We inspect quarries and old mine workings, and we build our own field equipment.
We need the chassis of a four-wheel exploration rover, to carry instruments where we don't want to send a person.

1. One machine this year, with no repeat order in sight.
2. It carries 10 kg on its deck. Our instruments bolt down with four M12 bolts that reach 8 mm deep, on a pattern of 158 mm along the machine by 160 mm across, with a 22 mm opening in the middle for a lead. When parked, the mounting face is no more than 300 mm above the ground, so that one person can load it.
3. At work it has at least 250 mm clear under the body. All four wheels stay on the ground when two diagonally opposite wheels stand on 200 mm rocks.
4. It drives at 0.35 m/s or more on the level and turns on the spot on dry, hard ground (tyre friction 0.8). It climbs 20° slopes and holds on them, even with the power cut.
5. It runs two hours at a mean draw of 150 W from a 25.6 V battery, to suit our chargers. One person changes the battery in the field without lifting the machine.
6. Parked and ready to drive, it fits our van: 1,450 mm long, 950 mm wide and 1,000 mm high.
7. It weighs 40 kg at most without instruments, for two people to lift.
8. The remote driver sees the ground at each wheel, over our 2.4 GHz link.
9. A stop button that someone standing beside it can reach stops every drive. It survives a slap of 200 N.
10. Sites are dry and dusty.
11. Bought parts and outside work together should stay near 12,000 euros.

## Design

**How a low deck gets 250 mm of clearance**

Items 2 and 3 pull against each other. My body, from belly to mounting face, comes to 176 mm. Fixed at 250 mm of clearance, it would put that face at 426 mm, and 300 is allowed. So the body has to rise and sink.

For the rocks I compare sprung corners with a pair of rockers. Springs would need some 200 mm of travel and would still load the wheels unevenly. A rocker on each side, free to swing on the body, shares the load by itself. I make each rocker from two arms hinged on the swing axis, 473 mm from pivot to axle. Parked, each arm droops 2°. At work it droops up to 34°, which lifts the pivot by 473 × (sin 34° − sin 2°) = 248 mm and shortens the wheelbase from 945 to 784 mm.

I calculate with 55 kg loaded, because the first tally of wheels, drives and battery already threatens the 40 kg. That is 135 N on each wheel, or 270 N on one whose neighbour is off the ground.

**Folding and staying level**

Ignoring the arms' own weight, two arms ask 2 × 135 N × 0.473 m = 128 N m. A linear actuator from the head of a small tower to the mast-end arm has a lever of 172 mm parked and 155 mm folded, so it needs about 740 N. I buy one of 1,500 N with a 100 mm stroke, of which the fold uses 94. Its worm holds without power. A second actuator for the other arm would add 1.9 kg a side and have to be kept in step. Instead, two 102 mm links run from fins on the arms to one pin in an upright slot in the tower. The tower stays halfway between the arms, and folding does not pitch the body.

The tower's cheeks are laser-cut, bent and hardened 420 stainless, since the stop works on a tail of the inner one. A 6061 bridge ties them together.

The body must take the mean of the two rocker angles. A bevel differential on the pivot line would sit where the shaft and battery go, and gears cost more than flat bar. I lay a 9.53 mm aluminium bar across the deck, with a tie rod to each tower 77 mm above the pivot. With arms low and one wheel in the air, a rocker puts 270 × 0.473 = 128 N m into its rod, or 1.7 kN. Both rods act the same way, so the bar's pivot takes 3.3 kN. Its upper bush, below the rods, takes about 6.8 kN, which is 40 MPa on 14 × 12 mm. A stay carries the tipping moment to the next cross rail.

Folded, a rocker swings ±20° between polyurethane buffers. I size the stop for 270 N × 0.392 m = 105 N m, with the rocker level. Hard against it the loaded arm reaches out to 0.459 m, which makes 124 N m, or 1.55 kN at 80 mm. With low arms, a buffer on each arm meets a shoe on the top rail before the arm can reach the bar.

**Pivot and arms**

One 42CrMo4 shaft crosses the body in two hubs. Two stub shafts would put each rocker's moment into a thin plate. The tyres stand 354 mm from the middle, so the step at 141 mm sees 270 × 0.213 = 58 N m, and another 95 N m when 216 N of side force acts 440 mm below. On 19.94 mm that is about 200 MPa. A hard-anodised sleeve carries each rocker on dry composite and acetal bushes, which suit the dust, and lets it slide off the shaft whole.

A wheel 162 mm outboard twists its arm by 44 N m. An open channel would wind up under that, so each arm is a closed 70 × 90 mm box: two bent angles of 2.66 mm 5052, TIG welded, with diagonals left in the windows. Laser and brake need no tooling for four arms. The milled root blocks and the axle seats are bored after welding, because the heat moves them.

**Wheels that have to skid**

With no steering gear, the machine turns by skidding. Each tyre has 108 N of friction, of which 945/1,181 acts along the wheel: 86 N × 0.175 m = 15 N m parked, and 14 folded. I buy 52 mm planetary gearmotors of 16 N m at 23.5 rpm and 24 N m peak. Their 0.1 N m spring brake, times 230, holds 23 N m at the wheel. A 20° slope asks 8.

A motor on the axle line would take the wheel's bending in its own gearbox. I set it 81 mm back, across the arm, and drive through a 06B chain with two 13-tooth sprockets. The chain pulls 16 / 0.0199 = 800 N, or 1,200 at peak, so a 6001 bearing beside the motor sprocket takes it. Slots in the wall set the tension. The chain's pull can crush a finger, so each chain runs in a closed, printed nylon guard. Two posts, welded to the wall between the chain's runs, hold it. Wheel and guard come off when the chain is to be tightened.

The axle runs in two 6002 bearings 68 mm apart. At its keyway, 270 N at 115 mm and 216 N at 175 mm make 69 N m. Counting only a 12 mm core there gives 410 MPa, which quenched and tempered 42CrMo4 bears once, as it yields at about 750. But the axle turns and the keyway is a notch, so its fatigue, with chain pull and torque, is still to be worked out. The wheels are 350 mm foam-tyred barrow wheels, for the cost aim.

**Body, battery and wiring**

The frame is sawn 20 mm slotted profile: no fixture, and T-nuts go where needed. Laser-cut panels close it. Filter mats lie over the vents in the floor, and slit rubber flaps over the finger slots in the hatch. The acrylic deck carries no payload, because four turned bosses stand through it on the cross rails.

The pack is 25.6 V and 15 Ah, and only 66 mm high. Four screws free its hatch, which comes down and slides out sideways under the parked body with about 10 mm to spare. The fuse box opens to the outside, and the main fuse comes out with the battery.

Four cameras on plastic-pipe stalks look at one wheel each. A mast carries radio, antenna, lamp and stop button. One of the button's contacts cuts the contactor and lets the brakes fall, and the other drops the enable line of all six drives. Each motor and actuator has two sheathed cables, which leave through one gland and hang in a bow long enough for fold and swing.

I build the frame first, then shaft and bar, loaded floors, panels, deck and mast. The rockers are built on the bench and slid on, and the tie rods level the deck. A whole rocker comes off after its tie rod, cables, collar screw and shaft nut.

**Against the brief**

- One machine: met. Nothing needs a mould or a die.
- Payload and pattern: met. The mounting face is at 258 mm of the 300 allowed. The bosses stand 158 × 160 mm apart round a 22 mm opening, with M12 threads 11 mm deep for bolts that reach 8.
- Clearance: met under the belly at full fold, with 330 mm, but missed at the body's corners, where the motors hang to about 190 mm. The arm tips hang to 130 beside the wheels. Ahead of the body and behind it, the bows of the motor and actuator cables also hang below 200 mm, where rocks can catch them. The motors reach 22 mm under the body, so each rocker must move 25 mm outboard, for 828 + 50 = 878 mm of the van's 950. The bar keeps its length, but the stop posts grow by 25 mm. Their moment on the pivot plates rises from 1.55 kN × 28 mm = 43 N m to 82, so the plates must be stiffened there. The shoes on the top rail must reach 25 mm further too. Their 750 N would then act 35 mm from the rail instead of 10 and put 26 N m into two T-nuts, so they need a better hold. All these cables must follow the arms and enter near the pivot.
- Rocks: met at full fold. They ask asin(200/784) = 14.8° of the 20°. Parked, the swing is only ±3.5°, about 58 mm between wheels, so it must work with its arms folded.
- Speed: met, 23.5 / 60 × π × 0.35 m = 0.43 m/s against 0.35.
- Turning: met, at 15 N m against 16 rated and 24 at peak. Chain losses, uneven loads or grippier ground run into the peak range.
- Slope: met, 8 N m against 16 to drive and 23 to hold.
- Two hours: met on paper, 384 − 20 = 364 Wh for 300, as 20 are kept back for the battery change. To be tested on site.
- Battery change: met on flat ground, with about 10 mm to spare. Elsewhere the body must be raised first, while there is charge left. So the control board keeps back 20 Wh, of which a raise takes 144 W for 13 s, or 0.5 Wh. At that point, after a warning to the driver, it stops the drives and opens the contactor, or the payload would drain the rest. It also switches off the converter, and with it computer, video unit and radio, until the key is turned again. The voltage that marks the point is to be found in the two-hour test. Two timber blocks in the kit, 75 mm high, go under the ends of the parked belly before anyone reaches under it. With 45 mm boards on them they make 120 mm, and a raised body is let down on those.
- Van: met parked, at 1,295 × 828 × 902 mm in 1,450 × 950 × 1,000. Raised, it stands 1,150 mm high.
- Mass: missed. Wheels 7.6, arms 6, wheel drives with their guards 10.1, actuators 3.9, pivots and differential 5.7, body 5.8, battery 4 and electronics 3 make about 46 kg, or 56 loaded, which puts 2% on the loads above. Torque for skidding and the folding gear cost that. Let down on those blocks with their boards, the body carries itself, and the wheels hang 120 − 84 = 36 mm clear of the ground. Then wheels and battery can come off, which leaves 46 − 7.6 − 4 = 34 kg. The wheels' cross bolts come out with a 5 mm key and a 10 mm spanner, which are in the kit with fresh locknuts. Does a lift in two loads suit the buyer?
- View and radio link: to be tested.
- Stop: within arm's reach, as the button's top is 617 mm above the ground parked and 865 raised, 355 mm in from one side of the machine and 473 from the other, and 25 more once the rockers are moved. Both circuits and the mast clamps' grip under 200 N are to be tested.
- Dust: to be tested. The ball bearings are sealed, the chains have their guards, and mats and flaps cover the vents and finger slots in the floor. Gaps of 1 to 1.5 mm are still open along two edges of the hatch, along the deck's bar-end edge, in the deck round the pivot plates and the bar housing, and in the side panels round shaft and stop posts. Foam strips must close them, and a grommet the 22 mm opening for the instruments' lead. No fan drives air through the mats, so the heat inside is to be tested too.
- Cost: not costed. Bought parts and outside work must be priced against the 12,000 euros before I order. Barrow wheels, bent-sheet arms, the plain bar and pipe stalks serve it.

Three places have thin margins. I estimate 200 MPa in the tower's bridge at full actuator force. With one wheel in the air at full fold and the rocker on its stop, a link carries 124 N m / 53 mm = 2.3 kN on a pin held at one end. At 4.5 mm from its M6 thread that is 10 N m, or about 800 MPa before preload and notch, where 12.9 steel yields at 1,080. I must work that out in full, and hold the pin at both ends if it fails. How far the rockers lean in under load is also unknown. I want all three proof-loaded before the first trip.

The model below does not have the moved rockers yet, nor the pivot plates, shoes and cable runs that go with them. These hold up its release, and so do the open sums for axle and link pin. The foam strips and the grommet against dust are not in it either, but hold up only the first trip.

design.py (build123d, millimetres) builds the pieces and their assembly, and ends with product, the parts list, where each made piece names the folder of its shop programs. Its other words: bodies: what moves as one, the first standing still; joins: how the copies of a body hold; joints: a tree, each at 0 in the pose drawn; stops: copies that meet at the end of a range; loops: pins that close a linkage; couples: gears, screws, belts and cables; rolls: how it runs on the floor; cables: drawn only; order: each copy with the way it comes from, and how far; show: about six seconds of the product at work; along: threaded on before the wire is fixed; carries: the load of its use; yearly: how many are made in a year; spec: the ratings, loads, sizes and flows of such a product; drives: what moves each axis; tools: tool points with their payload. Part 1 of 4:

FILE: design.py
"""Four-wheel exploration rover chassis: two folding rockers, a differential bar and four chain-driven wheels."""
import math
from functools import cache

from build123d import *


# ---- stock and fasteners ----
FOIL, SKIN, THIN, LIGHT, SHEET, PLATE, THICK, SLAB = 0.76, 0.91, 1.52, 1.9, 2.66, 4.76, 6.35, 9.53
CLEAR = {3: 3.4, 4: 4.5, 5: 5.5, 8: 9}  # clearance holes
PITCH = {3: 0.5, 4: 0.7, 5: 0.8, 6: 1, 8: 1.25, 12: 1.75}
CAP_HEAD = {3: (5.5, 2.5), 4: (7, 3), 5: (8.5, 4), 6: (10, 5), 8: (13, 6)}  # ISO 4762: head, key
BUTTON_HEAD = {3: (5.7, 1.65, 2), 4: (7.6, 2.2, 2.5), 5: (9.5, 2.75, 3), 8: (14, 4.4, 5)}  # ISO 7380: head, height, key
HEXAGON_HEAD = {5: (8, 3.5), 8: (13, 5.3)}  # ISO 4017: flats, height
SINK_D = 11.2  # ISO 10642 M5: head
LOCKNUT = {4: (7, 3.2, 5), 6: (10, 5.2, 7), 8: (13, 6.8, 9.2), 12: (18, 10.8, 14.4)}  # flats, hexagon, height
WASHER = {6: (6.4, 12, 1.6), 8: (8.4, 16, 1.6), 12: (13, 24, 2.5)}  # ISO 7089
SHOULDER = {8: (6, 13, 5.5, 4), 10: (8, 16, 7, 5)}  # ISO 7379: thread, head, its height, key
PIN_L, BAR_PIN_L = 25, 50  # shoulders of the centring and rear pins, and of the bar's pin
B6001, B6002 = (12, 28, 8), (15, 32, 9)  # sealed ball bearings
SEAT_PRESS = 0.02  # their seats are so much under size (N7)
SEAT_SLIDE, SEAT_FLOAT = 0.02, 0.5  # but one seat of each pair is so much over size (H7) and so much deeper
CLINCH_HOLE, STANDOFF_HOLE = 5.4, 4.2  # for M4 clinch nuts and M3 clinch standoffs
LEAD_IN, THREAD_LEAD = 0.5, 1.2  # chamfers on ends and mouths, and on M12 threads

# ---- main axes ----
WHEEL_R = 175
ARM_L = 473  # pivot to axle
ROCKER_Y = 192  # middle of the body to middle of a rocker
DROOP = 2  # each arm below level, as parked
FULL_DROOP = 34  # at the end of the actuator's stroke
SWING = 20  # each way with the arms folded
PIVOT_Z = WHEEL_R + ARM_L * math.sin(math.radians(DROOP))
SIDES = (-1, 1)  # near, far
CORNERS = [(side, end) for side in SIDES for end in (-1, 1)]  # end: -1 at the bar, 1 at the mast

# ---- body ----
BODY_L, BODY_W, BODY_TOP = 610, 280, 237
BODY_H = 150
BODY_BOTTOM = BODY_TOP - BODY_H
RAIL, SLOT, LIP, SLOT_DEEP, SLOT_WIDE, RAIL_CORE = 20, 6.2, 1.6, 6.1, 10.6, 4.2  # 20-series profile, slot 6
RAIL_TAP, RAIL_CBORE = 14, 9.5  # end screws
IN_X, IN_Y = BODY_L / 2 - RAIL, BODY_W / 2 - RAIL  # inner faces of the frame
RAIL_X, RAIL_Y = IN_X + RAIL / 2, IN_Y + RAIL / 2
RAIL_Z = (BODY_BOTTOM + RAIL / 2, BODY_TOP - RAIL / 2)
BRACKET_LEG, BRACKET_HOLE, BRACKET_WALL = 28, 18, 3
PANEL_SCREW_X = (-240, -100, 100, 240)
HATCH_X, HATCH_GAP, FLOOR_SCREW_X = 115, 1, (-270, -150, -80, 80, 150, 270)  # the battery comes out on the middle of the floor
GRIP_X, GRIP_Y, GRIP_L, GRIP_W = -99, 72, 70, 18  # finger slots in the hatch
FLAP_L, FLAP_W, FLAP_T = 26, 84, 2  # slit rubber over each finger slot
VENTS, MAT_L, MAT_W, MAT_T = ((-136, 0), (136, 30)), 30, 64, 5  # each vent lies under a filter mat
END_SCREW_Y = {-1: (-90, 90), 1: (0, 90)}
GLANDS = {"near bar": (-1, -70, 146), "far bar": (-1, 70, 146), "near mast": (1, -57, 198), "near": (1, -17, 198), "far": (1, 17, 198), "far mast": (1, 57, 198),
          "mast": (1, -52, 130)}  # end, y and z of the gland of each wheel, of each actuator and of the mast
GLAND_D = 20  # M20 x 1.5
DECK_T, DECK_W, DECK_GAP, DECK_HOLE = 5, 244, 1, 22
DECK_X = 13
DECK_TOP = BODY_TOP + DECK_T
BOSS_X, BOSS_Y = (DECK_X - 79, DECK_X + 79), 80
BOSS_D, BOSS_H, BOSS_EDGE, BOSS_SPIGOT = 28, 16, 1.5, 12
BOSS_THREAD, BOSS_TAP, BOSS_TAP_DRILL, BOSS_FLOOR = 12, 11, 10.2, 2  # the payload's M12 bolts go 8 deep, over the boss's own screw
CLIP_X, CLIP_L, CLIP_W, CLIP_H = -195, 30, 24, 7
THUMB_Y = -110  # thumb screw in the deck's corner
STALK_X, STALK_Y, STALK_H = (DECK_X - 175, DECK_X + 175), 78, 110
STALK_AIM = (193, -15, 180, 44)  # each camera looks toward its wheel
PIPE_D, PIPE_WALL, FITTING_D = 21.34, 2.77, 27  # half-inch schedule 40 PVC
SOCKET_H, SOCKET_DEEP, SOCKET_THREAD = 24, 16, 20
ELBOW_R, ELBOW_LEG = 14, 28
SLEEVE_D, SLEEVE_L, CAMERA_D, CAMERA_L, CAMERA_NOSE = 23, 30, 17, 26, 19
SLEEVE_SPIGOT, SLEEVE_BORE = 13, 12

# ---- pivot shaft ----
SHAFT_D, JOURNAL_D, JOURNAL_Y, SHAFT_END = 20.637, 19.94, 141, 268
SHAFT_FLAT, FLAT_L = 9.5, 14
PIVOT_PLATE_X = (BOSS_X[0] + RAIL / 2 + 1, BOSS_X[1] - RAIL / 2 - 1)
PIVOT_SCREW_X = (-40, 66)
HUB_D, HUB_FLANGE, HUB_T, HUB_PCD, HUB_BOSS, HUB_BOSS_L, HUB_PILOT_L, HUB_BORE = 30, 56, 8, 44, 34, 14, 23, 20.75
HUB_SCREW_Z = -HUB_T - HUB_BOSS_L / 2
PIVOT_SLEEVE_D, PIVOT_SLEEVE_BORE, COLLAR_D, COLLAR_T, COLLAR_SCREW_TILT = 24.94, 20, 34, 8, 45
END_WASHER_D, END_WASHER_BORE, END_WASHER_T = 30, 12.5, 10

# ---- stops ----
BUFFER_D, BUFFER_BORE, BUFFER_T, SEAT_PLAY = 32, 20, 12, 0.5  # polyurethane rings; each lands in a hollow seat
TAIL_W, TAIL_L, STOP_ALONG = 24, 86, 80  # arms folded: a shoe on the inner cheek's tail swings between two buffers
SHOE_W, SHOE_WAIST, SHOE_L, SHOE_PITCH = 42, 28, 38, 18
SHOE_SCREW_Z = [i * SHOE_PITCH / 2 - STOP_ALONG for i in (-1, 1)]
STOP_D, STOP_L, STOP_TAP, STOP_LOBE = 24, 22, 16, 20
STOP_X, _, STOP_Z = Vector((SHOE_WAIST + BUFFER_D) / 2, 0, -STOP_ALONG).rotate(Axis.Y, -SWING)
BUMP_X, BUMP_RISE = 170, 1.5  # arms low: so far above level, a buffer on each arm meets a shoe on the top rail, before the arm can reach the bar
MEET_X, _, MEET_Z = Vector(BUMP_X, 0, 0).rotate(Axis.Y, -BUMP_RISE) + (0, 0, PIVOT_Z)
BUMP_FLANGE, BUMP_FLANGE_T, BUMP_BORE = 28, 3, 10
BUMP_SHOE_W, BUMP_SHOE_T, BUMP_PITCH, BUMP_SHOE_Z = 34, 13.6, 18, (9.5, 39)  # above the buffer's middle
BUMP_SCREWS = [(i * BUMP_PITCH / 2, RAIL_Z[1] - MEET_Z) for i in (-1, 1)]

# ---- arms: x runs from the pivot to the axle ----
ARM_W, ARM_H = 70, 90
ARM_IN_Y, ARM_IN_Z = ARM_W / 2 - SHEET, ARM_H / 2 - SHEET
TOP_START, TOP_END, FLOOR_START = 42, ARM_L - 2, 120
ROOT_R, ROOT_PILOT, RELIEF = 42, 38, 3
BAY_X, BAY_PITCH, BAY_L, BAY_W, BRACE = 120, 78, 66, 48, 5.5  # truss windows
SIDE_BAY_X, SIDE_BAY_L, SIDE_BAY_H = 226, 60, 58
WINDOW_R = 1.5
COVER_TAIL, COVER_TAIL_W, COVER_RIVET_X, COVER_RIVET_Y, RIVET_D = 26, 58, ARM_L - 16, 18, 3
KNUCKLE_R, FORK_X, BLOCK_HEEL, BLOCK_CHAMFER = 22, 25, 19, 3
BLOCK_END, ROOT_WEB_RELIEF = FLOOR_START - SHEET, 9  # the root block ends at a web that closes the box where its floor begins
KNUCKLES = ((-16.1, -4.1), (17.8, 33.8))  # they interleave with those of the other arm
BLOCK_HOLES = ((55, 17, 25), (85, 24, 18))  # x, z, diameter
BUSH_BORE, BUSH_D, BUSH_L, BUSH_FLANGE, BUSH_T, BUSH_LEAD = 25, 28, 11.5, 35, 1.5, 1  # ISO 3547 flanged bush
FIN_X, FIN_Z, FIN_R, FIN_BASE, FIN_TAB = 67, 57, 10, (48, 110), (54, 100)
FIN_PLAY, FIN_GROOVE, FIN_GROOVE_L = 0.2, 1.5, 32  # of its slot
LINK_PIN_L, LINK_FLOAT = 8, 1  # the link finds its own place on the pin's shoulder
FIN_Y = -LINK_FLOAT - WASHER[6][2]  # a hard washer lies between the fin and its pin's shoulder
LUG_X, LUG_Z, LUG_R = (402, 452), 60, 11  # bolts of the clevis plate
WEB_END, WEB_NOTCH = 452, (6, 3)  # under each lug
REAR_X, REAR_Z, REAR_R, CLEVIS_KNEE, CLEVIS_BACK = 512, 104, 13, 74, 75  # rear pin of the actuator

# ---- wheel drives: z runs outboard from the middle of the arm ----
CHAIN_PITCH, TEETH, CHAIN_LINKS = 9.525, 13, 30  # ISO 606 06B-1
ROLLER_D, CHAIN_INNER, CHAIN_LINK_W, CHAIN_PIN, CHAIN_W, CHAIN_H = 6.35, 5.72, 8.53, 3.28, 13.5, 8.26
CENTRES = (CHAIN_LINKS - TEETH) / 2 * CHAIN_PITCH
PITCH_R = CHAIN_PITCH / 2 / math.sin(math.pi / TEETH)
MOTOR_X = ARM_L - CENTRES
SPROCKET_Z, SPROCKET_L, SPROCKET_HUB, TOOTH_W, TIP_R = 46, 22, 28, 5.3, 21.7
CHAIN_Z = 59
KEY_L, KEY_Z = 20, SPROCKET_Z + SPROCKET_L / 2
KEYS = {12: (4, 2.5, 1.8), 15: (5, 3, 2.3)}  # DIN 6885 by shaft: width, depth in the shaft, in the hub
GEARBOX_D, GEARBOX_L, CAN_D, CAN_L, ENCODER_D, ENCODER_L = 52, 52, 56, 46, 58, 5
MOTOR_PCD, MOTOR_PILOT_H, MOTOR_SHAFT, MOTOR_TAP = 44, 3.4, 12, 10
MOTOR_END = ARM_IN_Y - GEARBOX_L - CAN_L - ENCODER_L
OUTLET_R, OUTLET_Z, OUTLET_TILT = 38, MOTOR_END + ENCODER_L + 6, 45  # the leads leave the can upward, toward the arm's tip
TENSION = 3  # slots that tension the chain
GUARD_R, GUARD_WALL, GUARD_H, GUARD_BORE = 34, 2.5, 38.5, 19  # closed guard over the chain
GUARD_POST_D, GUARD_TAP, GUARD_POSTS = 10, 10, [(-37, i * 7) for i in (-1, 1)]  # between the chain's runs, from the axle
MOTOR_PLATE_D, MOTOR_PLATE_T, MOTOR_LIP, MOTOR_LIP_D = 58, 10, 0.8, 25
HOUSING_D, HOUSING_FLANGE, HOUSING_T, HOUSING_PCD, HOUSING_NOSE, HOUSING_BORE = 38, 60, 4, 51, 3, 28
HOUSING_Z = (-ARM_W / 2 - HOUSING_T, ARM_W / 2 + HOUSING_NOSE)
HOUSING_SEAT = HOUSING_D + 0.04  # bored through both walls after welding
SPACER_D, SPACER_BORE = 19.05, 15.08
AXLE_D, AXLE_SEAT, AXLE_Z = 17.462, 14.99, (-60, 222)
AXLE_HOLLOW, AXLE_HOLLOW_Z = 12, 132  # drilled out beyond the cross bolt
WHEEL_Z, WHEEL_HUB_D, WHEEL_HUB_L, WHEEL_BORE, CROSS_Z, CROSS_HOLE = 162, 36, 112, 20, 44, 6.2
WHEEL_SLEEVE_D, WHEEL_SLEEVE_L, WHEEL_SLEEVE_FLANGE, WHEEL_SLEEVE_T, WHEEL_SLEEVE_BORE = 20.08, 24, 24, 2, 17.55
RIM_R, RIM_SEAT, RIM_W, RIM_WALL, RIBS = 111, 107, 56, 4, 12  # 8-inch rim
TYRE_W, CARCASS_W, CARCASS_R, LUGS, LUG_W, LUG_SWEEP = 80, 72, 166, 12, 17, 28
WHEEL_TURNED = (True, True, False, True)  # wheels that go on with their other side out

# ---- towers: z runs up from the pivot ----
TOWER_W, TOWER_STEP, TOWER_TOP, TOWER_GAP, TOWER_FLANGE, CHEEK_BEND = 56, 47, 165, 18, 22, 4
CHEEK_Y, CHEEK_BUSH_D, CHEEK_BUSH_FLANGE, CHEEK_BUSH_T, CHEEK_BUSH_BORE = 37.2, 29, 38, 1.7, 25.1
END_FLOAT = 0.4
STEP_SCREW_X, STEP_SCREW_Y, HEAD_SCREW_X, HEAD_SCREW_Z = 17, 26, 19, 150
SLIDE_D, SLIDE_TOP, SLIDE_RUN_OUT = 12, 135, 22  # the centring slot
LINK_L, LINK_R, LINK_WAIST, LINK_BUSH_T = 102, 9, 13, 1
LINK_Y = LINK_BUSH_T + 0.1
SLOT_ROLLER_FLANGE, SLOT_ROLLER_BORE, SLOT_ROLLER_Y = 16, 8.2, (6, 8.9, 12.4)
HEAD_BOTTOM, HEAD_CROWN, HEAD_ARCH, EYE_X, EYE_Z, EYE_R = 142, 162, 11, 41, 168, 13
BRIDGE_L, BRIDGE_W, BRIDGE_T, BRIDGE_WEB, BRIDGE_NOTCH = 48, 63, SLAB, 18, 16
ANCHOR_L, ANCHOR_T, ANCHOR_FOOT, ANCHOR_R, BALL_Z = 46, 12, 8, 8, 77

# ---- actuators: x runs from the rod to the rear pin, at 0 ----
STROKE, EYE_PIN_L = 100, 16
ACTUATOR_Y = TOWER_GAP / 2 + WASHER[8][2] + EYE_PIN_L / 2  # they lie so far inboard of the rocker's middle
ROD_D, ROD_EYE_W, TUBE_D, TUBE_MOUTH, FORK_W = 20, 15, 30, -424, 24.6
SLEEVE_X, RIBBED_X, GEAR_X, GEAR_END, COVER_TOP, COVER_OFFSET = -235, -168, -92, -18, 98, 15

# ---- differential ----
BAR_X, BAR_REACH, BAR_MID_W, BAR_TIP_W = -268, ROCKER_Y, 31, 22
BALL_W, BALL_D, ROD_END_D, ROD_END_W, ROD_END_L, ROD_END_SHOWN = 12, 15.88, 24, 9, 42, 24  # ISO 12240-4 K, M8
BALL_SPACER_D, BALL_SPACER_BORE, BALL_SPACER_T, TIE_D, TIE_TAP, JAM_T = 11, 8.2, 3, 12.7, 22, 4
BAR_Z = PIVOT_Z + BALL_Z - BALL_W / 2 - BALL_SPACER_T - SLAB
BAR_BLOCK_L, BAR_BLOCK_W, BAR_BLOCK_H, BAR_BLOCK_BORE, BAR_SCREW_Y = 35, 68, 35, 16, 24
BAR_BLOCK_Z = BAR_Z - BALL_SPACER_T - BAR_BLOCK_H
BAR_BUSH_BORE, BAR_BUSH_L, BAR_BUSH_FLANGE, BAR_BUSH_T = 14, 12, 22, 1  # ISO 3547 flanged bush
BAR_TUBE_D, BAR_TUBE_BORE, BAR_TUBE_L = BAR_BUSH_BORE - 0.03, 10, BAR_BLOCK_H + 2 * BAR_BUSH_T + END_FLOAT / 2
BAR_SPACER_D, BAR_SPACER_BORE, BAR_SPACER_T = 20, 10.1, BALL_SPACER_T - BAR_BUSH_T
STAY_W, STAY_TIP_W, STAY_TAP, STAY_BORE, STAY_SPACER_D = 46, 20, 13, 24, 14  # a stay takes the rods' moment from the housing to the next cross rail
STAY_SCREWS = [(i * 12, j * 15.5) for i in (-1, 1) for j in (-1, 1)]
STAY_L, STAY_GAP = BOSS_X[0] - BAR_X, BODY_TOP - RAIL - BAR_BLOCK_Z

# ---- mast ----
MAST_X, MAST_Y, MAST_D, MAST_WALL, MAST_TOP, MAST_TURN = 360, -84, 22.225, 1.6, 510, 37
CLAMP_T, CLAMP_R, CLAMP_FOOT, CLAMP_FOOT_W, CLAMP_NECK, CLAMP_EAR, CLAMP_SLIT = 15, 17.5, 13.5, 58, 22, 29, 4
CLAMP_BORE, CLAMP_SCREW_Y, PINCH_X = 22.28, 22, 23
CLAMP_BACK = BODY_L / 2 + THIN - MAST_X
BOX_W, BOX_WALL, BOX_ROOF, BOX_Z, SOCKET_W, SOCKET_Z, MAST_BOLT_Z = 40, 2.5, 5, (515, 622), 46, 468, 489
POD_X, POD_Z, BUTTON_X, LAMP_X = 90, (535, 590), 42, 74
BOX_PANEL_W, BOX_PANEL_Z, BOX_PANEL_DEEP = 26, (534, 606), 1  # sunk in the narrow side
LID_SCREWS = ((-14.5, 521), (-14.5, 614), (14.5, 614), (84.5, 540.5), (30, 540.5))
MAST_CABLES = ((-9, -17), (9, -17))  # ways up through the socket
RADIO_Z, RADIO_SCREW_Z, RADIO_POST = 560, (533, 587), 8
ANTENNA_D, ANTENNA_Z, N_THREAD, N_SOCKET_L = 19, (632, 902), 15.9, 22  # type N, 5/8-24
ANTENNA_SEAT = BOX_Z[1] - BOX_ROOF + N_SOCKET_L
ANTENNA_FOOT_D, FERRULE_D, FERRULE_L, FLUTES = 21, 30, 18, 16  # the fluted collar by which it is screwed on
STAFF_D, STAFF_L, STAFF_LEAN, STAFF_FOOT, STAFF_SEAT = 3, 215, 12, (8, -24.5, 580), 20
FLAG_T, FLAG_FOOT = 0.5, 40

# ---- inside the body ----
BATTERY_L, BATTERY_W, BATTERY_H, BATTERY_POST = 170, 205, 66, (38, 50)  # on its hatch it slides out under the parked body
STRAP_W, STRAP_FOOT, STRAP_TAB_W, STRAP_TAB_H, STRAP_PLAY, STRAP_SCREW_Y = 50, 20, 40, 22, 1, 15
PAD_L, PAD_W, PAD_T, PAD_GAP = 120, 50, 3, 2  # foam under the strap, squeezed by a third
STRAP_SCREW_X = BATTERY_L / 2 + 14
UNITS = {  # x, y, length, width, height
    "video": (-212, -56, 121, 121, 51), "computer": (-212, 64, 115, 100, 40), "fuse": (100, 70, 24, 56, 20), "socket": (100, -78, 16, 30, 14),
    "contactor": (195, 50, 52, 34, 36), "minus bar": (200, -38, 84, 22, 14), "converter": (195, -98, 64, 36, 24)}
PLUG_L, PLUG_W, PLUG_H, PLUG_DEEP = 8, 16, 16, 8  # XT60
EAR, EAR_T, UNIT_INSET = 7, 3, 12  # screw ears of the switchgear; tapped feet of video unit and computer
ISOLATOR_Y, ISOLATOR_Z, ISOLATOR_D = 73, 126, 22
GX_D, GX_L, GX_Y, GX_Z = 16, 17, (100, 76), 166  # the charging socket and that of the payload, beside it
FUSES_Y, FUSES_Z, FUSES_L, FUSES_W, FUSES_DEEP = 8, 126, 62, 28, 24  # the fuses are changed from outside
FUSES_FLANGE, FUSES_SCREW, FUSES_COVER, FUSES_WALL, FUSE_PITCH = (86, 34), 37, 16, 1.5, 8
FUSE_WAYS = ("converter", "control", "driver 1", "driver 2", "driver 3", "payload", "charge")
FUSE_X = [FUSE_PITCH * (k - (len(FUSE_WAYS) - 1) / 2) for k in range(len(FUSE_WAYS))]
FUSE_FEEDS, FUSE_OUT_Z = {"logic": -20, "motor": 2, "charge": 24}, -16
TRAY_X, TRAY_L, TRAY_W, TRAY_POST = 196, 168, 224, 60
TRAY_POSTS = [(x, side * 105) for x in (122, 250) for side in SIDES]
TRAY_Z = BODY_BOTTOM + TRAY_POST
BOARD_T, BOARD_POST = 1.6, 10
DRIVER_L, DRIVER_W, DRIVER_AT = 90, 70, [(232, y) for y in (-74, 0, 74)]  # near wheels, actuators, far wheels
DRIVER_HOLES = [(i * 40, j * 30) for i in (-1, 1) for j in (-1, 1)]
DRIVER_PLUGS = {"supply": (36, 0), "a": (36, -17), "b": (36, 17), "signals": (-38, 0)}
DRIVER_WAYS = ("GND", "IN1", "IN2", "IN3", "IN4", "ENABLE", "CURRENT", "ALARM")  # of the signal plug
POLE, HEADER_H = 5, 12  # pitch and height of the power sockets
CONTROL_L, CONTROL_W, CONTROL_AT = 62, 180, (148, 0)
CONTROL_HOLES = [(i * 26, j * 85) for i in (-1, 1) for j in (-1, 1)] + [(-26, 0), (26, 22)]
CONTROL_PLUGS = {"driver 1": (24, -68), "driver 2": (24, 1), "driver 3": (24, 68), "wheel 2": (24, -46), "wheel 4": (24, 44), "position 1": (24, -30.5), "position 2": (24, -19),
                 "wheel 1": (-24, -70), "stop": (-24, -51), "supply": (-24, -37), "contactor": (-24, -23), "charger": (-24, -11), "wheel 3": (-24, 16), "usb": (0, 84)}
BOARD_HOLES = [(x + u, y + v) for x, y in DRIVER_AT for u, v in DRIVER_HOLES] + [(CONTROL_AT[0] + u, CONTROL_AT[1] + v) for u, v in CONTROL_HOLES]

UP, DOWN = (Align.CENTER, Align.CENTER, Align.MIN), (Align.CENTER, Align.CENTER, Align.MAX)


def unit_screws(name):
    """Where the screws of a unit on the floor stand, from its middle."""
    _, _, length, width, _ = UNITS[name]
    if name in ("video", "computer"):
        return [(i * (length / 2 - UNIT_INSET), j * (width / 2 - UNIT_INSET)) for i in (-1, 1) for j in (-1, 1)]
    return [(i * (length / 2 + EAR), 0) if length >= width else (0, i * (width / 2 + EAR)) for i in (-1, 1)]


def on_floor(*names):
    return [(UNITS[name][0] + u, UNITS[name][1] + v) for name in names for u, v in unit_screws(name)]


CASE_SCREWS, EAR_SCREWS = on_floor("video", "computer"), on_floor("fuse", "socket", "contactor", "minus bar", "converter")
STRAP_SCREWS = [(i * STRAP_SCREW_X, j * STRAP_SCREW_Y) for i in (-1, 1) for j in (-1, 1)]


def tangent(point, centre, radius, hand):
    """Where a line from the point touches the circle; hand 1 keeps the circle on its left."""
    du, dv = point[0] - centre[0], point[1] - centre[1]
    angle = math.atan2(dv, du) + hand * math.acos(radius / math.hypot(du, dv))
    return centre[0] + radius * math.cos(angle), centre[1] + radius * math.sin(angle)


def half_section(*points):
    """Half of a round piece, as (radius, z), to be revolved about Z."""
    with BuildSketch(Plane.XZ) as section:
        with BuildLine():
            Polyline(*points, close=True)
        make_face()
    return section.sketch


def across(y):
    """The XZ plane at y; what is extruded from it runs toward -y."""
    return Plane.XZ.offset(-y)


# ======== body ========
@cache
def rail_section():
    with BuildSketch() as slot:
        face, under, floor = RAIL / 2, RAIL / 2 - LIP, RAIL / 2 - SLOT_DEEP
        with BuildLine():
            half = [(face, SLOT / 2), (under, SLOT / 2), (under, SLOT_WIDE / 2), (under - 2, SLOT_WIDE / 2), (floor, SLOT_WIDE / 2 - (under - 2 - floor))]
            Polyline(*half, *[(u, -v) for u, v in reversed(half)], close=True)
        make_face()
    with BuildSketch() as section:
        RectangleRounded(RAIL, RAIL, 1.5)
        with PolarLocations(0, 4):
            add(slot.sketch, mode=Mode.SUBTRACT)
        Circle(RAIL_CORE / 2, mode=Mode.SUBTRACT)
    return section.sketch


def profile(length, tapped, screws=()):
    """A length of frame profile along Z; end screws of other rails pass through it from +X."""
    with BuildPart() as rail:
        extrude(rail_section(), amount=length / 2, both=True)
        if tapped:
            with Locations((0, 0, -length / 2), (0, 0, length / 2)):
                Cylinder(5 / 2, 2 * RAIL_TAP, mode=Mode.SUBTRACT)
        for z in screws:
            with Locations(Location((RAIL / 2, 0, z), (0, 90, 0))):
                CounterBoreHole(CLEAR[5] / 2, RAIL_CBORE / 2, SLOT_DEEP, RAIL)
    return rail.part


def make_top_rail():
    return profile(2 * IN_X, True, BOSS_X)


def make_bottom_rail():
    return profile(2 * IN_X, True)


def make_cross_rail():
    return profile(2 * IN_Y, True)


def make_post():
    return profile(BODY_H, False, (-(BODY_H - RAIL) / 2, (BODY_H - RAIL) / 2))


def make_side_panel():
    with BuildPart() as panel:
        with BuildSketch():  # y is the height above the ground
            with Locations((0, BODY_TOP - BODY_H / 2)):
                RectangleRounded(BODY_L, BODY_H, 2)
            with Locations(*[(x, z) for x in PANEL_SCREW_X for z in RAIL_Z], *[(i * MEET_X + x, RAIL_Z[1]) for i in (-1, 1) for x, _ in BUMP_SCREWS]):
                Circle(CLEAR[5] / 2, mode=Mode.SUBTRACT)
            with Locations((0, PIVOT_Z)):
                Circle(SHAFT_D / 2 + 1.5, mode=Mode.SUBTRACT)
                with Locations((-STOP_X, STOP_Z), (STOP_X, STOP_Z)):
                    Circle(STOP_D / 2 + 1, mode=Mode.SUBTRACT)
        extrude(amount=SKIN)
    return panel.part


def end_panel(end):
    with BuildPart() as panel:
        with BuildSketch():  # x runs across the body, y is the height above the ground
            with Locations((0, BODY_TOP - BODY_H / 2)):
                RectangleRounded(BODY_W, BODY_H, 2)
            with Locations(*[(y, z) for y in END_SCREW_Y[end] for z in RAIL_Z]):
                Circle(CLEAR[5] / 2, mode=Mode.SUBTRACT)
            with Locations(*[(y, z) for at, y, z in GLANDS.values() if at == end]):
                Circle(GLAND_D / 2 + 0.2, mode=Mode.SUBTRACT)
            if end > 0:
                with Locations(*[(MAST_Y + i * CLAMP_SCREW_Y, z) for i in (-1, 1) for z in RAIL_Z]):
                    Circle(CLEAR[5] / 2, mode=Mode.SUBTRACT)
                with Locations((ISOLATOR_Y, ISOLATOR_Z)):
                    Circle(ISOLATOR_D / 2 + 0.2, mode=Mode.SUBTRACT)
                with Locations(*[(y, GX_Z) for y in GX_Y]):
                    Circle(GX_D / 2 + 0.2, mode=Mode.SUBTRACT)  # GX16 sockets
                with Locations((FUSES_Y, FUSES_Z)):
                    RectangleRounded(FUSES_L + 0.6, FUSES_W + 0.6, 2, mode=Mode.SUBTRACT)  # fuse box
                    with Locations((-FUSES_SCREW, 0), (FUSES_SCREW, 0)):
                        Circle(CLINCH_HOLE / 2, mode=Mode.SUBTRACT)
        extrude(amount=THIN)
    return panel.part


def make_bar_end_panel():
    return end_panel(-1)


def make_mast_end_panel():
    return end_panel(1)


def floor_plate(start, end):
    with BuildPart() as floor:
        with BuildSketch():
            with Locations((start, 0)):
                RectangleRounded(end - start, BODY_W, 2, align=(Align.MIN, Align.CENTER))
            with Locations(*[(x, side * RAIL_Y) for x in FLOOR_SCREW_X for side in SIDES]):
                Circle(CLEAR[5] / 2, mode=Mode.SUBTRACT)
            with Locations(*CASE_SCREWS, *TRAY_POSTS):
                Circle(CLEAR[4] / 2, mode=Mode.SUBTRACT)
            with Locations(*EAR_SCREWS, *STRAP_SCREWS):
                Circle(CLINCH_HOLE / 2, mode=Mode.SUBTRACT)
            with Locations(*VENTS):
                with GridLocations(0, 9, 1, 7):
                    SlotOverall(24, 4, mode=Mode.SUBTRACT)  # vents, which also drain the body
            with Locations(*[(GRIP_X, side * GRIP_Y) for side in SIDES]):
                SlotOverall(GRIP_L, GRIP_W, rotation=90, mode=Mode.SUBTRACT)
        extrude(amount=SHEET)
    return floor.part


def make_bar_end_floor():
    return floor_plate(-BODY_L / 2, -HATCH_X - HATCH_GAP)


def make_battery_hatch():
    return floor_plate(-HATCH_X, HATCH_X)


def make_mast_end_floor():
    return floor_plate(HATCH_X + HATCH_GAP, BODY_L / 2)


def make_tray():
    with BuildPart() as tray:
        with BuildSketch():
            with Locations((TRAY_X, 0)):
                RectangleRounded(TRAY_L, TRAY_W, 4)
            with Locations(*TRAY_POSTS):
                Circle(CLEAR[4] / 2, mode=Mode.SUBTRACT)
            with Locations(*BOARD_HOLES):
                Circle(STANDOFF_HOLE / 2, mode=Mode.SUBTRACT)
            with Locations(*DRIVER_AT):
                RectangleRounded(56, 44, 6, mode=Mode.SUBTRACT)  # air under each driver
        extrude(amount=LIGHT)
    return tray.part


def make_battery_strap():
    x, y, z = BATTERY_L / 2 + STRAP_PLAY, BATTERY_W / 2 + STRAP_PLAY, BATTERY_H + PAD_GAP
    mid, foot = THIN / 2, x + THIN + STRAP_FOOT
    with BuildPart() as strap:
        with BuildSketch(Plane.XZ):  # the hat over the battery's length
            with BuildLine() as run:
                FilletPolyline((-foot, mid), (-x - mid, mid), (-x - mid, z + mid), (x + mid, z + mid), (x + mid, mid), (foot, mid), radius=THIN + mid)
            trace(run.line, THIN)
        extrude(amount=STRAP_W / 2, both=True)
        with BuildSketch(Plane.YZ):  # a tab down each side
            with BuildLine() as run:
                FilletPolyline((-y - mid, z - STRAP_TAB_H), (-y - mid, z + mid), (y + mid, z + mid), (y + mid, z - STRAP_TAB_H), radius=THIN + mid)
            trace(run.line, THIN)
        extrude(amount=STRAP_TAB_W / 2, both=True)
        with Locations(*STRAP_SCREWS):
            Hole(CLEAR[4] / 2)
    return strap.part


def make_deck():
    with BuildPart() as deck:
        with BuildSketch() as outline:
            with Locations((DECK_GAP - IN_X, 0)):
                Rectangle(IN_X + BODY_L / 2 - DECK_GAP, DECK_W, align=(Align.MIN, Align.CENTER))
                Rectangle(BAR_BLOCK_L, BAR_BLOCK_W + 2 * DECK_GAP, align=(Align.MIN, Align.CENTER), mode=Mode.SUBTRACT)
            with Locations(*[(sum(PIVOT_PLATE_X) / 2, side * IN_Y) for side in SIDES]):
                Rectangle(PIVOT_PLATE_X[1] - PIVOT_PLATE_X[0] + 2 * DECK_GAP, 2 * (PLATE + DECK_GAP), mode=Mode.SUBTRACT)
            fillet(outline.vertices(), 1.5)
            with Locations((DECK_X, 0)):
                Circle(DECK_HOLE / 2, mode=Mode.SUBTRACT)
            with Locations(*[(x, side * BOSS_Y) for x in BOSS_X for side in SIDES]):
                Circle(BOSS_SPIGOT / 2 + 0.5, mode=Mode.SUBTRACT)
            with Locations(*[(x, side * STALK_Y) for x in STALK_X for side in SIDES]):
                Circle(SOCKET_THREAD / 2 + 0.2, mode=Mode.SUBTRACT)
            with Locations((RAIL_X, THUMB_Y)):
                Circle(3.5, mode=Mode.SUBTRACT)
        extrude(amount=DECK_T)
    return deck.part


def make_deck_boss():
    with BuildPart() as boss:  # its spigot stands on the cross rail, so that the payload bypasses the deck
        Cylinder(BOSS_D / 2, BOSS_H, align=UP)
        chamfer(boss.edges().group_by(Axis.Z)[-1], BOSS_EDGE)
        Cylinder(BOSS_SPIGOT / 2, DECK_T, align=DOWN)
        with Locations((0, 0, BOSS_H)):
            CounterBoreHole(CLEAR[5] / 2, BOSS_TAP_DRILL / 2, BOSS_H - BOSS_FLOOR)
            Hole(BOSS_THREAD / 2, BOSS_TAP)  # M12
    return boss.part


def make_deck_clip():
    with BuildPart() as clip:  # the origin is its screw, on the rail; the lip reaches toward -y
        with BuildSketch():
            with Locations((0, 7 - CLIP_W / 2)):
                RectangleRounded(CLIP_L, CLIP_W, 1.5)
        extrude(amount=CLIP_H)
        with Locations((0, DECK_W / 2 + DECK_GAP - RAIL_Y, 0)):
            Box(CLIP_L, CLIP_W, DECK_T, align=(Align.CENTER, Align.MAX, Align.MIN), mode=Mode.SUBTRACT)
        with Locations((0, 0, CLIP_H)):
            CounterSinkHole(CLEAR[5] / 2, SINK_D / 2, counter_sink_angle=90)
    return clip.part


def make_stalk_pipe():
    with BuildPart() as pipe:
        with BuildSketch():
            Circle(PIPE_D / 2)
            Circle(PIPE_D / 2 - PIPE_WALL, mode=Mode.SUBTRACT)
        extrude(amount=STALK_H - ELBOW_R - (SOCKET_H - SOCKET_DEEP))
    return pipe.part


def make_camera_sleeve():
    with BuildPart() as sleeve:
        Cylinder(SLEEVE_D / 2, SLEEVE_L, align=UP)
        Cylinder(PIPE_D / 2, SLEEVE_SPIGOT, align=DOWN)  # cemented in the elbow
        with Locations((0, 0, SLEEVE_L)):
            CounterBoreHole(SLEEVE_BORE / 2, CAMERA_D / 2 + 0.05, CAMERA_L)
        chamfer(sleeve.edges().group_by(Axis.Z)[0] + sleeve.edges().group_by(Axis.Z)[-1], LEAD_IN)
        with Locations(Location((SLEEVE_D / 2, 0, SLEEVE_L / 2), (0, 90, 0))):
            Hole(3 / 2, SLEEVE_D / 2)  # set screw, underneath
    return sleeve.part


# ======== pivot ========
def make_pivot_plate():
    with BuildPart() as plate:
        with BuildSketch() as outline:  # y is the height above the ground
            with Locations((sum(PIVOT_PLATE_X) / 2, (BODY_BOTTOM + 1 + DECK_TOP) / 2)):
                RectangleRounded(PIVOT_PLATE_X[1] - PIVOT_PLATE_X[0], DECK_TOP - BODY_BOTTOM - 1, 2)
            with Locations((-STOP_X, PIVOT_Z + STOP_Z)):
                Circle(STOP_LOBE)  # backs the stop post
            fillet([v for v in outline.vertices() if abs(v.X - PIVOT_PLATE_X[0]) < 0.01 and abs(v.Y - PIVOT_Z - STOP_Z) < STOP_LOBE], 10)
            with Locations(*[(x, z) for x in PIVOT_SCREW_X for z in RAIL_Z]):
                Circle(CLEAR[5] / 2, mode=Mode.SUBTRACT)
            with Locations((0, PIVOT_Z)):
                with PolarLocations(HUB_PCD / 2, 4, 45):
                    Circle(CLEAR[5] / 2, mode=Mode.SUBTRACT)
                Circle(HUB_D / 2 + 0.15, mode=Mode.SUBTRACT)
                with Locations((-STOP_X, STOP_Z), (STOP_X, STOP_Z)):
                    Circle(CLEAR[8] / 2, mode=Mode.SUBTRACT)
        extrude(amount=PLATE)
    return plate.part


def make_shaft_hub():
    with BuildPart() as hub:  # the shaft lines the two hubs up before their plates are screwed tight
        Cylinder(HUB_D / 2, HUB_PILOT_L, align=UP)
        Cylinder(HUB_FLANGE / 2, HUB_T, align=DOWN)
        Cylinder(HUB_BOSS / 2, HUB_T + HUB_BOSS_L, align=DOWN)
        Hole(HUB_BORE / 2)
        chamfer(hub.edges().group_by(Axis.Z)[0] + hub.edges().group_by(Axis.Z)[-1], LEAD_IN)
        with PolarLocations(HUB_PCD / 2, 4, 45):
            Hole(5 / 2, HUB_T)
        with Locations(Location((HUB_BOSS / 2, 0, HUB_SCREW_Z), (0, 90, 0))):
            Hole(6 / 2, HUB_BOSS / 2)
    return hub.part


SHOULDER_Y = ROCKER_Y + CHEEK_Y + SHEET + END_FLOAT
FLAT_Y = IN_Y - PLATE + HUB_SCREW_Z


def make_pivot_shaft():
    with BuildPart() as shaft:
        Cylinder(SHAFT_D / 2, 2 * JOURNAL_Y)
        Cylinder(JOURNAL_D / 2, 2 * SHOULDER_Y)
        chamfer(shaft.edges().group_by(Axis.Z)[0] + shaft.edges().group_by(Axis.Z)[-1], LEAD_IN)
        Cylinder(12 / 2, 2 * SHAFT_END)  # M12
        chamfer(shaft.edges().group_by(Axis.Z)[0] + shaft.edges().group_by(Axis.Z)[-1], THREAD_LEAD)
        with Locations((SHAFT_FLAT, 0, -FLAT_Y), (SHAFT_FLAT, 0, FLAT_Y)):
            Box(5, SHAFT_D, FLAT_L, align=(Align.MIN, Align.CENTER, Align.CENTER), mode=Mode.SUBTRACT)  # for the set screws
    return shaft.part


def ring(outside, bore, length, edge=0.3):
    """A plain turned ring that stands on z = 0."""
    with BuildPart() as part:
        Cylinder(outside / 2, length, align=UP)
        Hole(bore / 2)
        if edge:
            chamfer(part.edges().filter_by(GeomType.CIRCLE), edge)
    return part.part


PIVOT_SLEEVE_L = 2 * (SHOULDER_Y - ROCKER_Y)


def make_pivot_sleeve():
    with BuildPart() as sleeve:  # the hinge pin of a rocker: it keeps arms and tower in line off the shaft, and its collar sets their end float
        Cylinder(PIVOT_SLEEVE_D / 2, PIVOT_SLEEVE_L, align=UP)
        Cylinder(COLLAR_D / 2, COLLAR_T, align=DOWN)
        Hole(PIVOT_SLEEVE_BORE / 2)
        chamfer(sleeve.edges().group_by(Axis.Z)[0] + sleeve.edges().group_by(Axis.Z)[-1], LEAD_IN)
        with Locations(Location((COLLAR_D / 2, 0, -COLLAR_T / 2), (0, 90, 0))):
            Hole(4 / 2, COLLAR_D / 2)  # M4
    return sleeve.part


def make_end_washer():
    return ring(END_WASHER_D, END_WASHER_BORE, END_WASHER_T, LEAD_IN)


def make_stop_post():
    with BuildPart() as post:
        Cylinder(STOP_D / 2, STOP_L, align=UP)
        Cylinder(BUFFER_BORE / 2, STOP_L + BUFFER_T, align=UP)
        chamfer(post.edges().group_by(Axis.Z)[0] + post.edges().group_by(Axis.Z)[-1], LEAD_IN)
        Cylinder(8 / 2, STOP_TAP, align=UP, mode=Mode.SUBTRACT)  # M8
        Cylinder(6.8 / 2, STOP_TAP + 4, align=UP, mode=Mode.SUBTRACT)
    return post.part


def make_stop_shoe():
    with BuildPart() as shoe:
        with BuildSketch() as outline:  # y is the height above the pivot
            with Locations((0, -STOP_ALONG)):
                Rectangle(SHOE_W, SHOE_L)
            with Locations(*[(i * ((SHOE_WAIST + BUFFER_D) / 2 + SEAT_PLAY), -STOP_ALONG) for i in (-1, 1)]):
                Circle(BUFFER_D / 2 + SEAT_PLAY, mode=Mode.SUBTRACT)
            fillet(outline.vertices(), 2)
        extrude(amount=SLAB)
        with Locations(*[(0, z) for z in SHOE_SCREW_Z]):
            Hole(5 / 2)  # M5
    return shoe.part


def make_bump_pin():
    with BuildPart() as pin:  # its flange is welded inside the arm's inboard wall
        Cylinder(BUFFER_BORE / 2, SHEET + BUFFER_T, align=UP)
        Cylinder(BUMP_FLANGE / 2, BUMP_FLANGE_T, align=DOWN)
        Hole(BUMP_BORE / 2)
        chamfer(pin.edges().group_by(Axis.Z)[0] + pin.edges().group_by(Axis.Z)[-1], LEAD_IN)
    return pin.part


def make_bump_shoe():
    low, high = BUMP_SHOE_Z
    with BuildPart() as shoe:  # the origin is the buffer's middle when they meet
        with BuildSketch() as outline:
            with Locations((0, low)):
                Rectangle(BUMP_SHOE_W, high - low, align=(Align.CENTER, Align.MIN))
            with Locations((0, -SEAT_PLAY)):
                Circle(BUFFER_D / 2 + SEAT_PLAY, mode=Mode.SUBTRACT)
            fillet(outline.vertices(), 1.2)
        extrude(amount=BUMP_SHOE_T)
        with Locations(*[(x, z, BUMP_SHOE_T) for x, z in BUMP_SCREWS]):
            CounterSinkHole(CLEAR[5] / 2, SINK_D / 2, counter_sink_angle=90)
    return shoe.part


# ======== arms ========
def truss_windows(first):
    """Up to three bays, each with one brace from corner to corner."""
    with BuildSketch() as bay:
        Rectangle(BAY_L, BAY_W)
        Rectangle(2 * BAY_L, BRACE, rotation=-math.degrees(math.atan2(BAY_W, BAY_L)), mode=Mode.SUBTRACT)
        fillet(bay.vertices(), WINDOW_R)
    with BuildSketch() as windows:
        with Locations(*[(BAY_X + BAY_L / 2 + k * BAY_PITCH, 0) for k in range(first, 3)]):
            add(bay.sketch)
    return windows.sketch


def arm_face(top):
    """The flat of the arm's top or of its floor; the bend to its wall begins at +y on the top, at -y on the floor."""
    start, edges = (TOP_START, (-ARM_W / 2, ARM_IN_Y - SHEET)) if top else (FLOOR_START, (SHEET - ARM_IN_Y, ARM_IN_Y))
    windows = truss_windows(0 if top else 1)
    with BuildSketch() as face:
        with Locations((start, edges[0])):
            Rectangle(TOP_END - start, edges[1] - edges[0], align=(Align.MIN, Align.MIN))
        add(windows, mode=Mode.SUBTRACT)
        if top:
            with Locations((sum(FIN_TAB) / 2, FIN_Y - THICK / 2)):  # the slot's ends locate the fin's tab; between them the weld runs down to the root block
                Rectangle(FIN_TAB[1] - FIN_TAB[0] + FIN_PLAY, THICK + FIN_PLAY, mode=Mode.SUBTRACT)
                RectangleRounded(FIN_GROOVE_L, THICK + 2 * FIN_GROOVE, 1, mode=Mode.SUBTRACT)
        else:
            with Locations(*[(COVER_RIVET_X, side * COVER_RIVET_Y) for side in SIDES]):
                Circle(RIVET_D / 2 + 0.1, mode=Mode.SUBTRACT)
    return face.sketch


def arm_wall(long, outboard):
    """One wall, as far as its bend: the long one hangs from the top and runs on to the pivot, the other stands on the floor and is cut back to let the arms fold."""
    bend, tip_x, centre = (ARM_IN_Z - SHEET) * (1 if long else -1), TOP_END + RELIEF, ROOT_R - ARM_H / 2
    notch = bend - math.copysign(RELIEF, bend)
    rest = [(tip_x, -ARM_H / 2), (centre, -ARM_H / 2), (centre, centre + ROOT_R), (TOP_START, bend)] if long else [(tip_x, ARM_IN_Z), (TOP_START, ARM_IN_Z), (FLOOR_START, bend)]
    with BuildSketch() as side_bay:
        Rectangle(SIDE_BAY_L, SIDE_BAY_H)
        for side in SIDES:
            with Locations((side * SIDE_BAY_L / 4, 0)):
                Rectangle(2 * SIDE_BAY_H, BRACE + 1, rotation=-side * math.degrees(math.atan2(SIDE_BAY_H, SIDE_BAY_L / 2)), mode=Mode.SUBTRACT)
        fillet(side_bay.vertices(), WINDOW_R)
    with BuildSketch() as wall:
        with Locations((ARM_L, 0)):
            Circle(ARM_H / 2)
        split(bisect_by=Plane.YZ.offset(tip_x))
        with BuildLine():
            Polyline((TOP_END, bend), (TOP_END, notch), (tip_x, notch), *rest, close=True)
        make_face()
        if long:
            with Locations((centre, centre)):
                Circle(ROOT_R)
            Circle(ROOT_PILOT / 2 + 0.15, mode=Mode.SUBTRACT)
        with Locations((SIDE_BAY_X, 0)):
            add(side_bay.sketch, mode=Mode.SUBTRACT)
        if not outboard:
            with Locations((BUMP_X, 0)):
                Circle(BUFFER_BORE / 2 + 0.1, mode=Mode.SUBTRACT)  # for the bump pin
        with Locations((ARM_L, 0)):
            Circle(HOUSING_SEAT / 2, mode=Mode.SUBTRACT)
            if not outboard:
                with PolarLocations(HOUSING_PCD / 2, 3):
                    Circle(CLEAR[4] / 2, mode=Mode.SUBTRACT)
        with Locations((MOTOR_X, 0)):
            SlotCenterToCenter(TENSION, B6001[1] + 0.4 if outboard else CAN_D + 1, mode=Mode.SUBTRACT)
            if outboard:
                with PolarLocations(MOTOR_PCD / 2, 4, 45, rotate=False):
                    SlotCenterToCenter(TENSION, CLEAR[5], mode=Mode.SUBTRACT)
    return wall.sketch


def arm_half(top, outboard):
    """Two angles make the box: the top with the long wall at +y, and the floor with the short wall. The chain runs on the outboard wall."""
    side, start = (1, TOP_START) if top else (-1, FLOOR_START)
    face, wall = arm_face(top), arm_wall(top, outboard)
    with BuildPart() as half:
        with BuildSketch(Plane.YZ.offset(start)):  # the bend
            with Locations(Location((side * (ARM_IN_Y - SHEET), side * (ARM_IN_Z - SHEET)), (0, 0, 90 - 90 * side))):
                Circle(2 * SHEET)
                Circle(SHEET, mode=Mode.SUBTRACT)
                Rectangle(ARM_W, ARM_H, align=(Align.MIN, Align.MIN), mode=Mode.INTERSECT)
        extrude(amount=TOP_END - start)
        extrude(Pos(0, 0, side * ARM_IN_Z) * face, amount=SHEET, dir=(0, 0, side))
        extrude(across(side * ARM_IN_Y) * wall, amount=SHEET, dir=(0, side, 0))
    return half.part


def make_arm_top_a():
    return arm_half(True, True)


def make_arm_top_b():
    return arm_half(True, False)


def make_arm_floor_a():
    return arm_half(False, False)


def make_arm_floor_b():
    return arm_half(False, True)


def make_root_block():
    (inner, gap_from), (gap_to, outer) = KNUCKLES
    with BuildPart() as block:
        with BuildSketch(across(ARM_IN_Y)):
            with BuildLine():
                crown, heel = (TOP_START, ARM_IN_Z), (BLOCK_END, BLOCK_HEEL)
                Polyline(tangent(heel, (0, 0), KNUCKLE_R, -1), heel, (BLOCK_END, ARM_IN_Z), crown, tangent(crown, (0, 0), KNUCKLE_R, 1), close=True)
            make_face()
            Circle(KNUCKLE_R)
            for x, z, d in BLOCK_HOLES:
                with Locations((x, z)):
                    Circle(d / 2, mode=Mode.SUBTRACT)
        extrude(amount=ARM_IN_Y - inner)
        chamfer(block.edges().filter_by(Axis.X).group_by(Axis.Y)[-1], BLOCK_CHAMFER)  # clears the bend
        with BuildSketch(across(outer)):
            Circle(ROOT_PILOT / 2)  # it locates the block in the long wall
        extrude(amount=outer - ARM_IN_Y)
        with Locations(Location((0, outer, 0), (-90, 0, 0)), Location((0, inner, 0), (90, 0, 0))):  # bored after welding; each bush is pressed in from its outer side
            CounterSinkHole(BUSH_D / 2, BUSH_D / 2 + BUSH_LEAD, counter_sink_angle=90)
        with Locations((FORK_X, gap_from, 0)):
            Box(ARM_H, gap_to - gap_from, ARM_H, align=(Align.MAX, Align.MIN, Align.CENTER), mode=Mode.SUBTRACT)
    return block.part


def make_root_web():
    with BuildPart() as web:  # it takes the arm's twist from top, walls and floor into the root block
        with BuildSketch() as outline:  # x runs across the arm, y is the height above its axis
            with Locations((0, ARM_IN_Z)):
                Rectangle(2 * ARM_IN_Y, ARM_IN_Z + ARM_H / 2, align=(Align.CENTER, Align.MAX))
            chamfer(outline.vertices().sort_by(lambda v: v.X + v.Y)[-1], BLOCK_CHAMFER)  # clears the top's bend
            chamfer(outline.vertices().sort_by(lambda v: v.X + v.Y)[0], ROOT_WEB_RELIEF)  # leaves the floor's bend open, to drain
        extrude(amount=SHEET)
    return web.part


def make_link_fin():
    with BuildPart() as fin:
        with BuildSketch():  # y is the height above the arm's axis
            eye, front, back = (FIN_X, FIN_Z), (FIN_BASE[0], ARM_H / 2 + 2), (FIN_BASE[1], ARM_H / 2 + 2)
            with BuildLine():
                Polyline(tangent(front, eye, FIN_R, -1), front, (front[0], ARM_H / 2), (back[0], ARM_H / 2), back, tangent(back, eye, FIN_R, 1), close=True)
            make_face()
            with Locations((sum(FIN_TAB) / 2, ARM_H / 2)):
                Rectangle(FIN_TAB[1] - FIN_TAB[0], 2 * SHEET)
            with Locations(eye):
                Circle(FIN_R)
                Circle(6 / 2, mode=Mode.SUBTRACT)  # M6
        extrude(amount=THICK)
    return fin.part


def make_actuator_lug():
    with BuildPart() as lug:
        with BuildSketch() as outline:  # y is the height above the arm's axis
            with Locations((sum(LUG_X) / 2, ARM_H / 2)):
                Rectangle(LUG_X[1] - LUG_X[0] + 30, LUG_Z + LUG_R - ARM_H / 2, align=(Align.CENTER, Align.MIN))
            fillet(outline.vertices().group_by(Axis.Y)[-1], LUG_R)
            with Locations(*[(x, LUG_Z) for x in LUG_X]):
                Circle(8.4 / 2, mode=Mode.SUBTRACT)
        extrude(amount=THICK)
    return lug.part


def make_lug_web():
    with BuildPart() as web:  # it takes the lug's moment into both top and floor
        with BuildSketch():  # y is the height above the arm's axis
            with Locations((MOTOR_X, 0)):
                Rectangle(WEB_END - MOTOR_X, 2 * ARM_IN_Z, align=(Align.MIN, Align.CENTER))
                SlotCenterToCenter(TENSION, GEARBOX_D + 3, mode=Mode.SUBTRACT)
            with Locations((WEB_END, -ARM_IN_Z), (WEB_END, ARM_IN_Z)):
                RectangleRounded(2 * WEB_NOTCH[0], 2 * WEB_NOTCH[1], 1, mode=Mode.SUBTRACT)  # for the tails of the tip cover
        extrude(amount=THICK)
    return web.part

def make_clevis_plate():
    low = LUG_Z - LUG_R
    with BuildPart() as plate:
        with BuildSketch() as outline:  # y is the height above the arm's axis
            with BuildLine():
                Polyline((LUG_X[0], low), (REAR_X - REAR_R, low), (REAR_X + REAR_R, CLEVIS_KNEE), (REAR_X + REAR_R, REAR_Z), (REAR_X - REAR_R, REAR_Z),
                         (REAR_X - REAR_R, CLEVIS_BACK), (LUG_X[1], CLEVIS_BACK), tangent((LUG_X[1], CLEVIS_BACK), (LUG_X[0], LUG_Z), LUG_R, 1), close=True)
            make_face()
            fillet([v for v in outline.vertices() if v.X > LUG_X[1] and v.Y < REAR_Z], 8)
            with Locations((LUG_X[0], LUG_Z)):
                Circle(LUG_R)
            with Locations((REAR_X, REAR_Z)):
                Circle(REAR_R)
                Circle(10.03 / 2, mode=Mode.SUBTRACT)
            with Locations(*[(x, LUG_Z) for x in LUG_X]):
                Circle(8.4 / 2, mode=Mode.SUBTRACT)
        extrude(amount=THICK)
    return plate.part


def make_tip_cover():
    with BuildPart() as cover:
        with BuildSketch(Plane.XZ):
            with Locations((ARM_L, 0)):
                Circle(ARM_IN_Z)
                Circle(ARM_IN_Z - FOIL, mode=Mode.SUBTRACT)
                Rectangle(ARM_H, ARM_H, align=(Align.MAX, Align.CENTER), mode=Mode.SUBTRACT)
        extrude(amount=ARM_IN_Y - 0.4, both=True)
        with Locations((ARM_L, 0, ARM_IN_Z - FOIL / 2), (ARM_L, 0, FOIL / 2 - ARM_IN_Z)):
            Box(COVER_TAIL, COVER_TAIL_W, FOIL, align=(Align.MAX, Align.CENTER, Align.CENTER))  # tails that lie inside the arm
        with Locations(*[(COVER_RIVET_X, side * COVER_RIVET_Y, -ARM_IN_Z) for side in SIDES]):
            Cylinder(RIVET_D / 2 + 0.1, FOIL, align=UP, mode=Mode.SUBTRACT)
    return cover.part


# ======== wheel drives ========
def make_axle_housing():
    low, high = HOUSING_Z
    with BuildPart() as housing:
        with Locations((0, 0, low)):
            Cylinder(HOUSING_D / 2, high - low, align=UP)
            Cylinder(HOUSING_FLANGE / 2, HOUSING_T, align=UP)
        Hole(HOUSING_BORE / 2)
        with Locations((0, 0, low)):
            Cylinder((B6002[1] - SEAT_PRESS) / 2, B6002[2], align=UP, mode=Mode.SUBTRACT)  # the inboard 6002 is held fast under the cover
        with Locations((0, 0, high)):
            Hole((B6002[1] + SEAT_SLIDE) / 2, B6002[2] + SEAT_FLOAT)  # the outboard one floats
        chamfer(housing.edges().group_by(Axis.Z)[0] + housing.edges().group_by(Axis.Z)[-1], LEAD_IN)
        with PolarLocations(HOUSING_PCD / 2, 3):
            Hole(CLEAR[4] / 2)
    return housing.part


def make_bearing_cover():
    with BuildPart() as cover:
        with BuildSketch():
            Circle(HOUSING_FLANGE / 2)
            Circle(HOUSING_BORE / 2, mode=Mode.SUBTRACT)
            with PolarLocations(HOUSING_PCD / 2, 3):
                Circle(CLEAR[4] / 2, mode=Mode.SUBTRACT)
        extrude(amount=THIN)
    return cover.part


def keyseat(shaft):
    """The slot for a DIN 6885 A key, drawn on its floor; it opens toward +x."""
    width, depth, _ = KEYS[shaft]
    with BuildSketch(Plane.YZ.offset(shaft / 2 - depth)) as seat:
        with Locations((0, KEY_Z)):
            SlotOverall(KEY_L, width, rotation=90)
    return seat.sketch


AXLE_STEPS = (HOUSING_Z[0] + 1, SPROCKET_Z + SPROCKET_L)  # thread to seat, seat to plain bar


def make_axle():
    with BuildPart() as axle:
        with Locations((0, 0, AXLE_STEPS[1])):
            Cylinder(AXLE_D / 2, AXLE_Z[1] - AXLE_STEPS[1], align=UP)
            Cylinder(AXLE_SEAT / 2, AXLE_STEPS[1] - AXLE_STEPS[0], align=DOWN)
            chamfer(axle.edges().group_by(Axis.Z)[0] + axle.edges().group_by(Axis.Z)[-1], LEAD_IN)
            Cylinder(12 / 2, AXLE_STEPS[1] - AXLE_Z[0], align=DOWN)  # M12
        chamfer(axle.edges().group_by(Axis.Z)[0], THREAD_LEAD)
        with Locations((0, 0, AXLE_Z[1])):
            Hole(AXLE_HOLLOW / 2, AXLE_Z[1] - AXLE_HOLLOW_Z)
        extrude(keyseat(15), amount=AXLE_D, mode=Mode.SUBTRACT)
        with Locations(Location((0, 0, WHEEL_Z - CROSS_Z), (0, 90, 0))):
            Hole(CROSS_HOLE / 2)  # cross bolt
    return axle.part


def make_bearing_spacer():
    return ring(SPACER_D, SPACER_BORE, HOUSING_Z[1] - HOUSING_Z[0] - 2 * B6002[2])


def make_sprocket_spacer():
    return ring(SPACER_D, SPACER_BORE, SPROCKET_Z - HOUSING_Z[1])


def make_wheel_sleeve():
    with BuildPart() as sleeve:
        Cylinder(WHEEL_SLEEVE_FLANGE / 2, WHEEL_SLEEVE_T, align=UP)
        Cylinder(WHEEL_SLEEVE_D / 2, WHEEL_SLEEVE_L, align=DOWN)  # knurled, to grip the plastic hub
        Hole(WHEEL_SLEEVE_BORE / 2)
        chamfer(sleeve.edges().group_by(Axis.Z)[0] + sleeve.edges().group_by(Axis.Z)[-1], 0.3)
        with Locations(Location((0, 0, CROSS_Z - WHEEL_HUB_L / 2), (0, 90, 0))):
            Hole(CROSS_HOLE / 2)
    return sleeve.part


def make_guard_post():
    length = GUARD_H - GUARD_WALL
    with BuildPart() as post:  # welded to the arm's outboard wall
        Cylinder(GUARD_POST_D / 2, length, align=UP)
        with Locations((0, 0, length)):
            Hole(4 / 2, GUARD_TAP)  # M4
            Hole(3.3 / 2, GUARD_TAP + 4)
    return post.part


def make_chain_guard():
    with BuildPart() as guard:  # its rim stands on the arm's wall; the origin is on the axle
        with BuildSketch():
            with Locations((-CENTRES / 2, 0)):
                SlotCenterToCenter(CENTRES, 2 * GUARD_R)
        extrude(amount=GUARD_H)
        with BuildSketch():
            with Locations((-CENTRES / 2, 0)):
                SlotCenterToCenter(CENTRES, 2 * (GUARD_R - GUARD_WALL))
        extrude(amount=GUARD_H - GUARD_WALL, mode=Mode.SUBTRACT)
        Hole(GUARD_BORE / 2)
        with Locations(*GUARD_POSTS):
            Hole(CLEAR[4] / 2)
    return guard.part


def make_motor_plate():
    with BuildPart() as plate:  # it carries the chain's pull on a bearing of its own
        Cylinder(MOTOR_PLATE_D / 2, MOTOR_PLATE_T, align=UP)
        Cylinder((B6001[1] - SEAT_PRESS) / 2, MOTOR_PLATE_T - MOTOR_LIP, align=UP, mode=Mode.SUBTRACT)  # 6001 seat, and the gearbox's pilot
        chamfer(plate.edges().group_by(Axis.Z)[0] + plate.edges().group_by(Axis.Z)[-1], 0.3)
        Hole(MOTOR_LIP_D / 2)
        with PolarLocations(MOTOR_PCD / 2, 4, 45):
            Hole(CLEAR[5] / 2)
    return plate.part
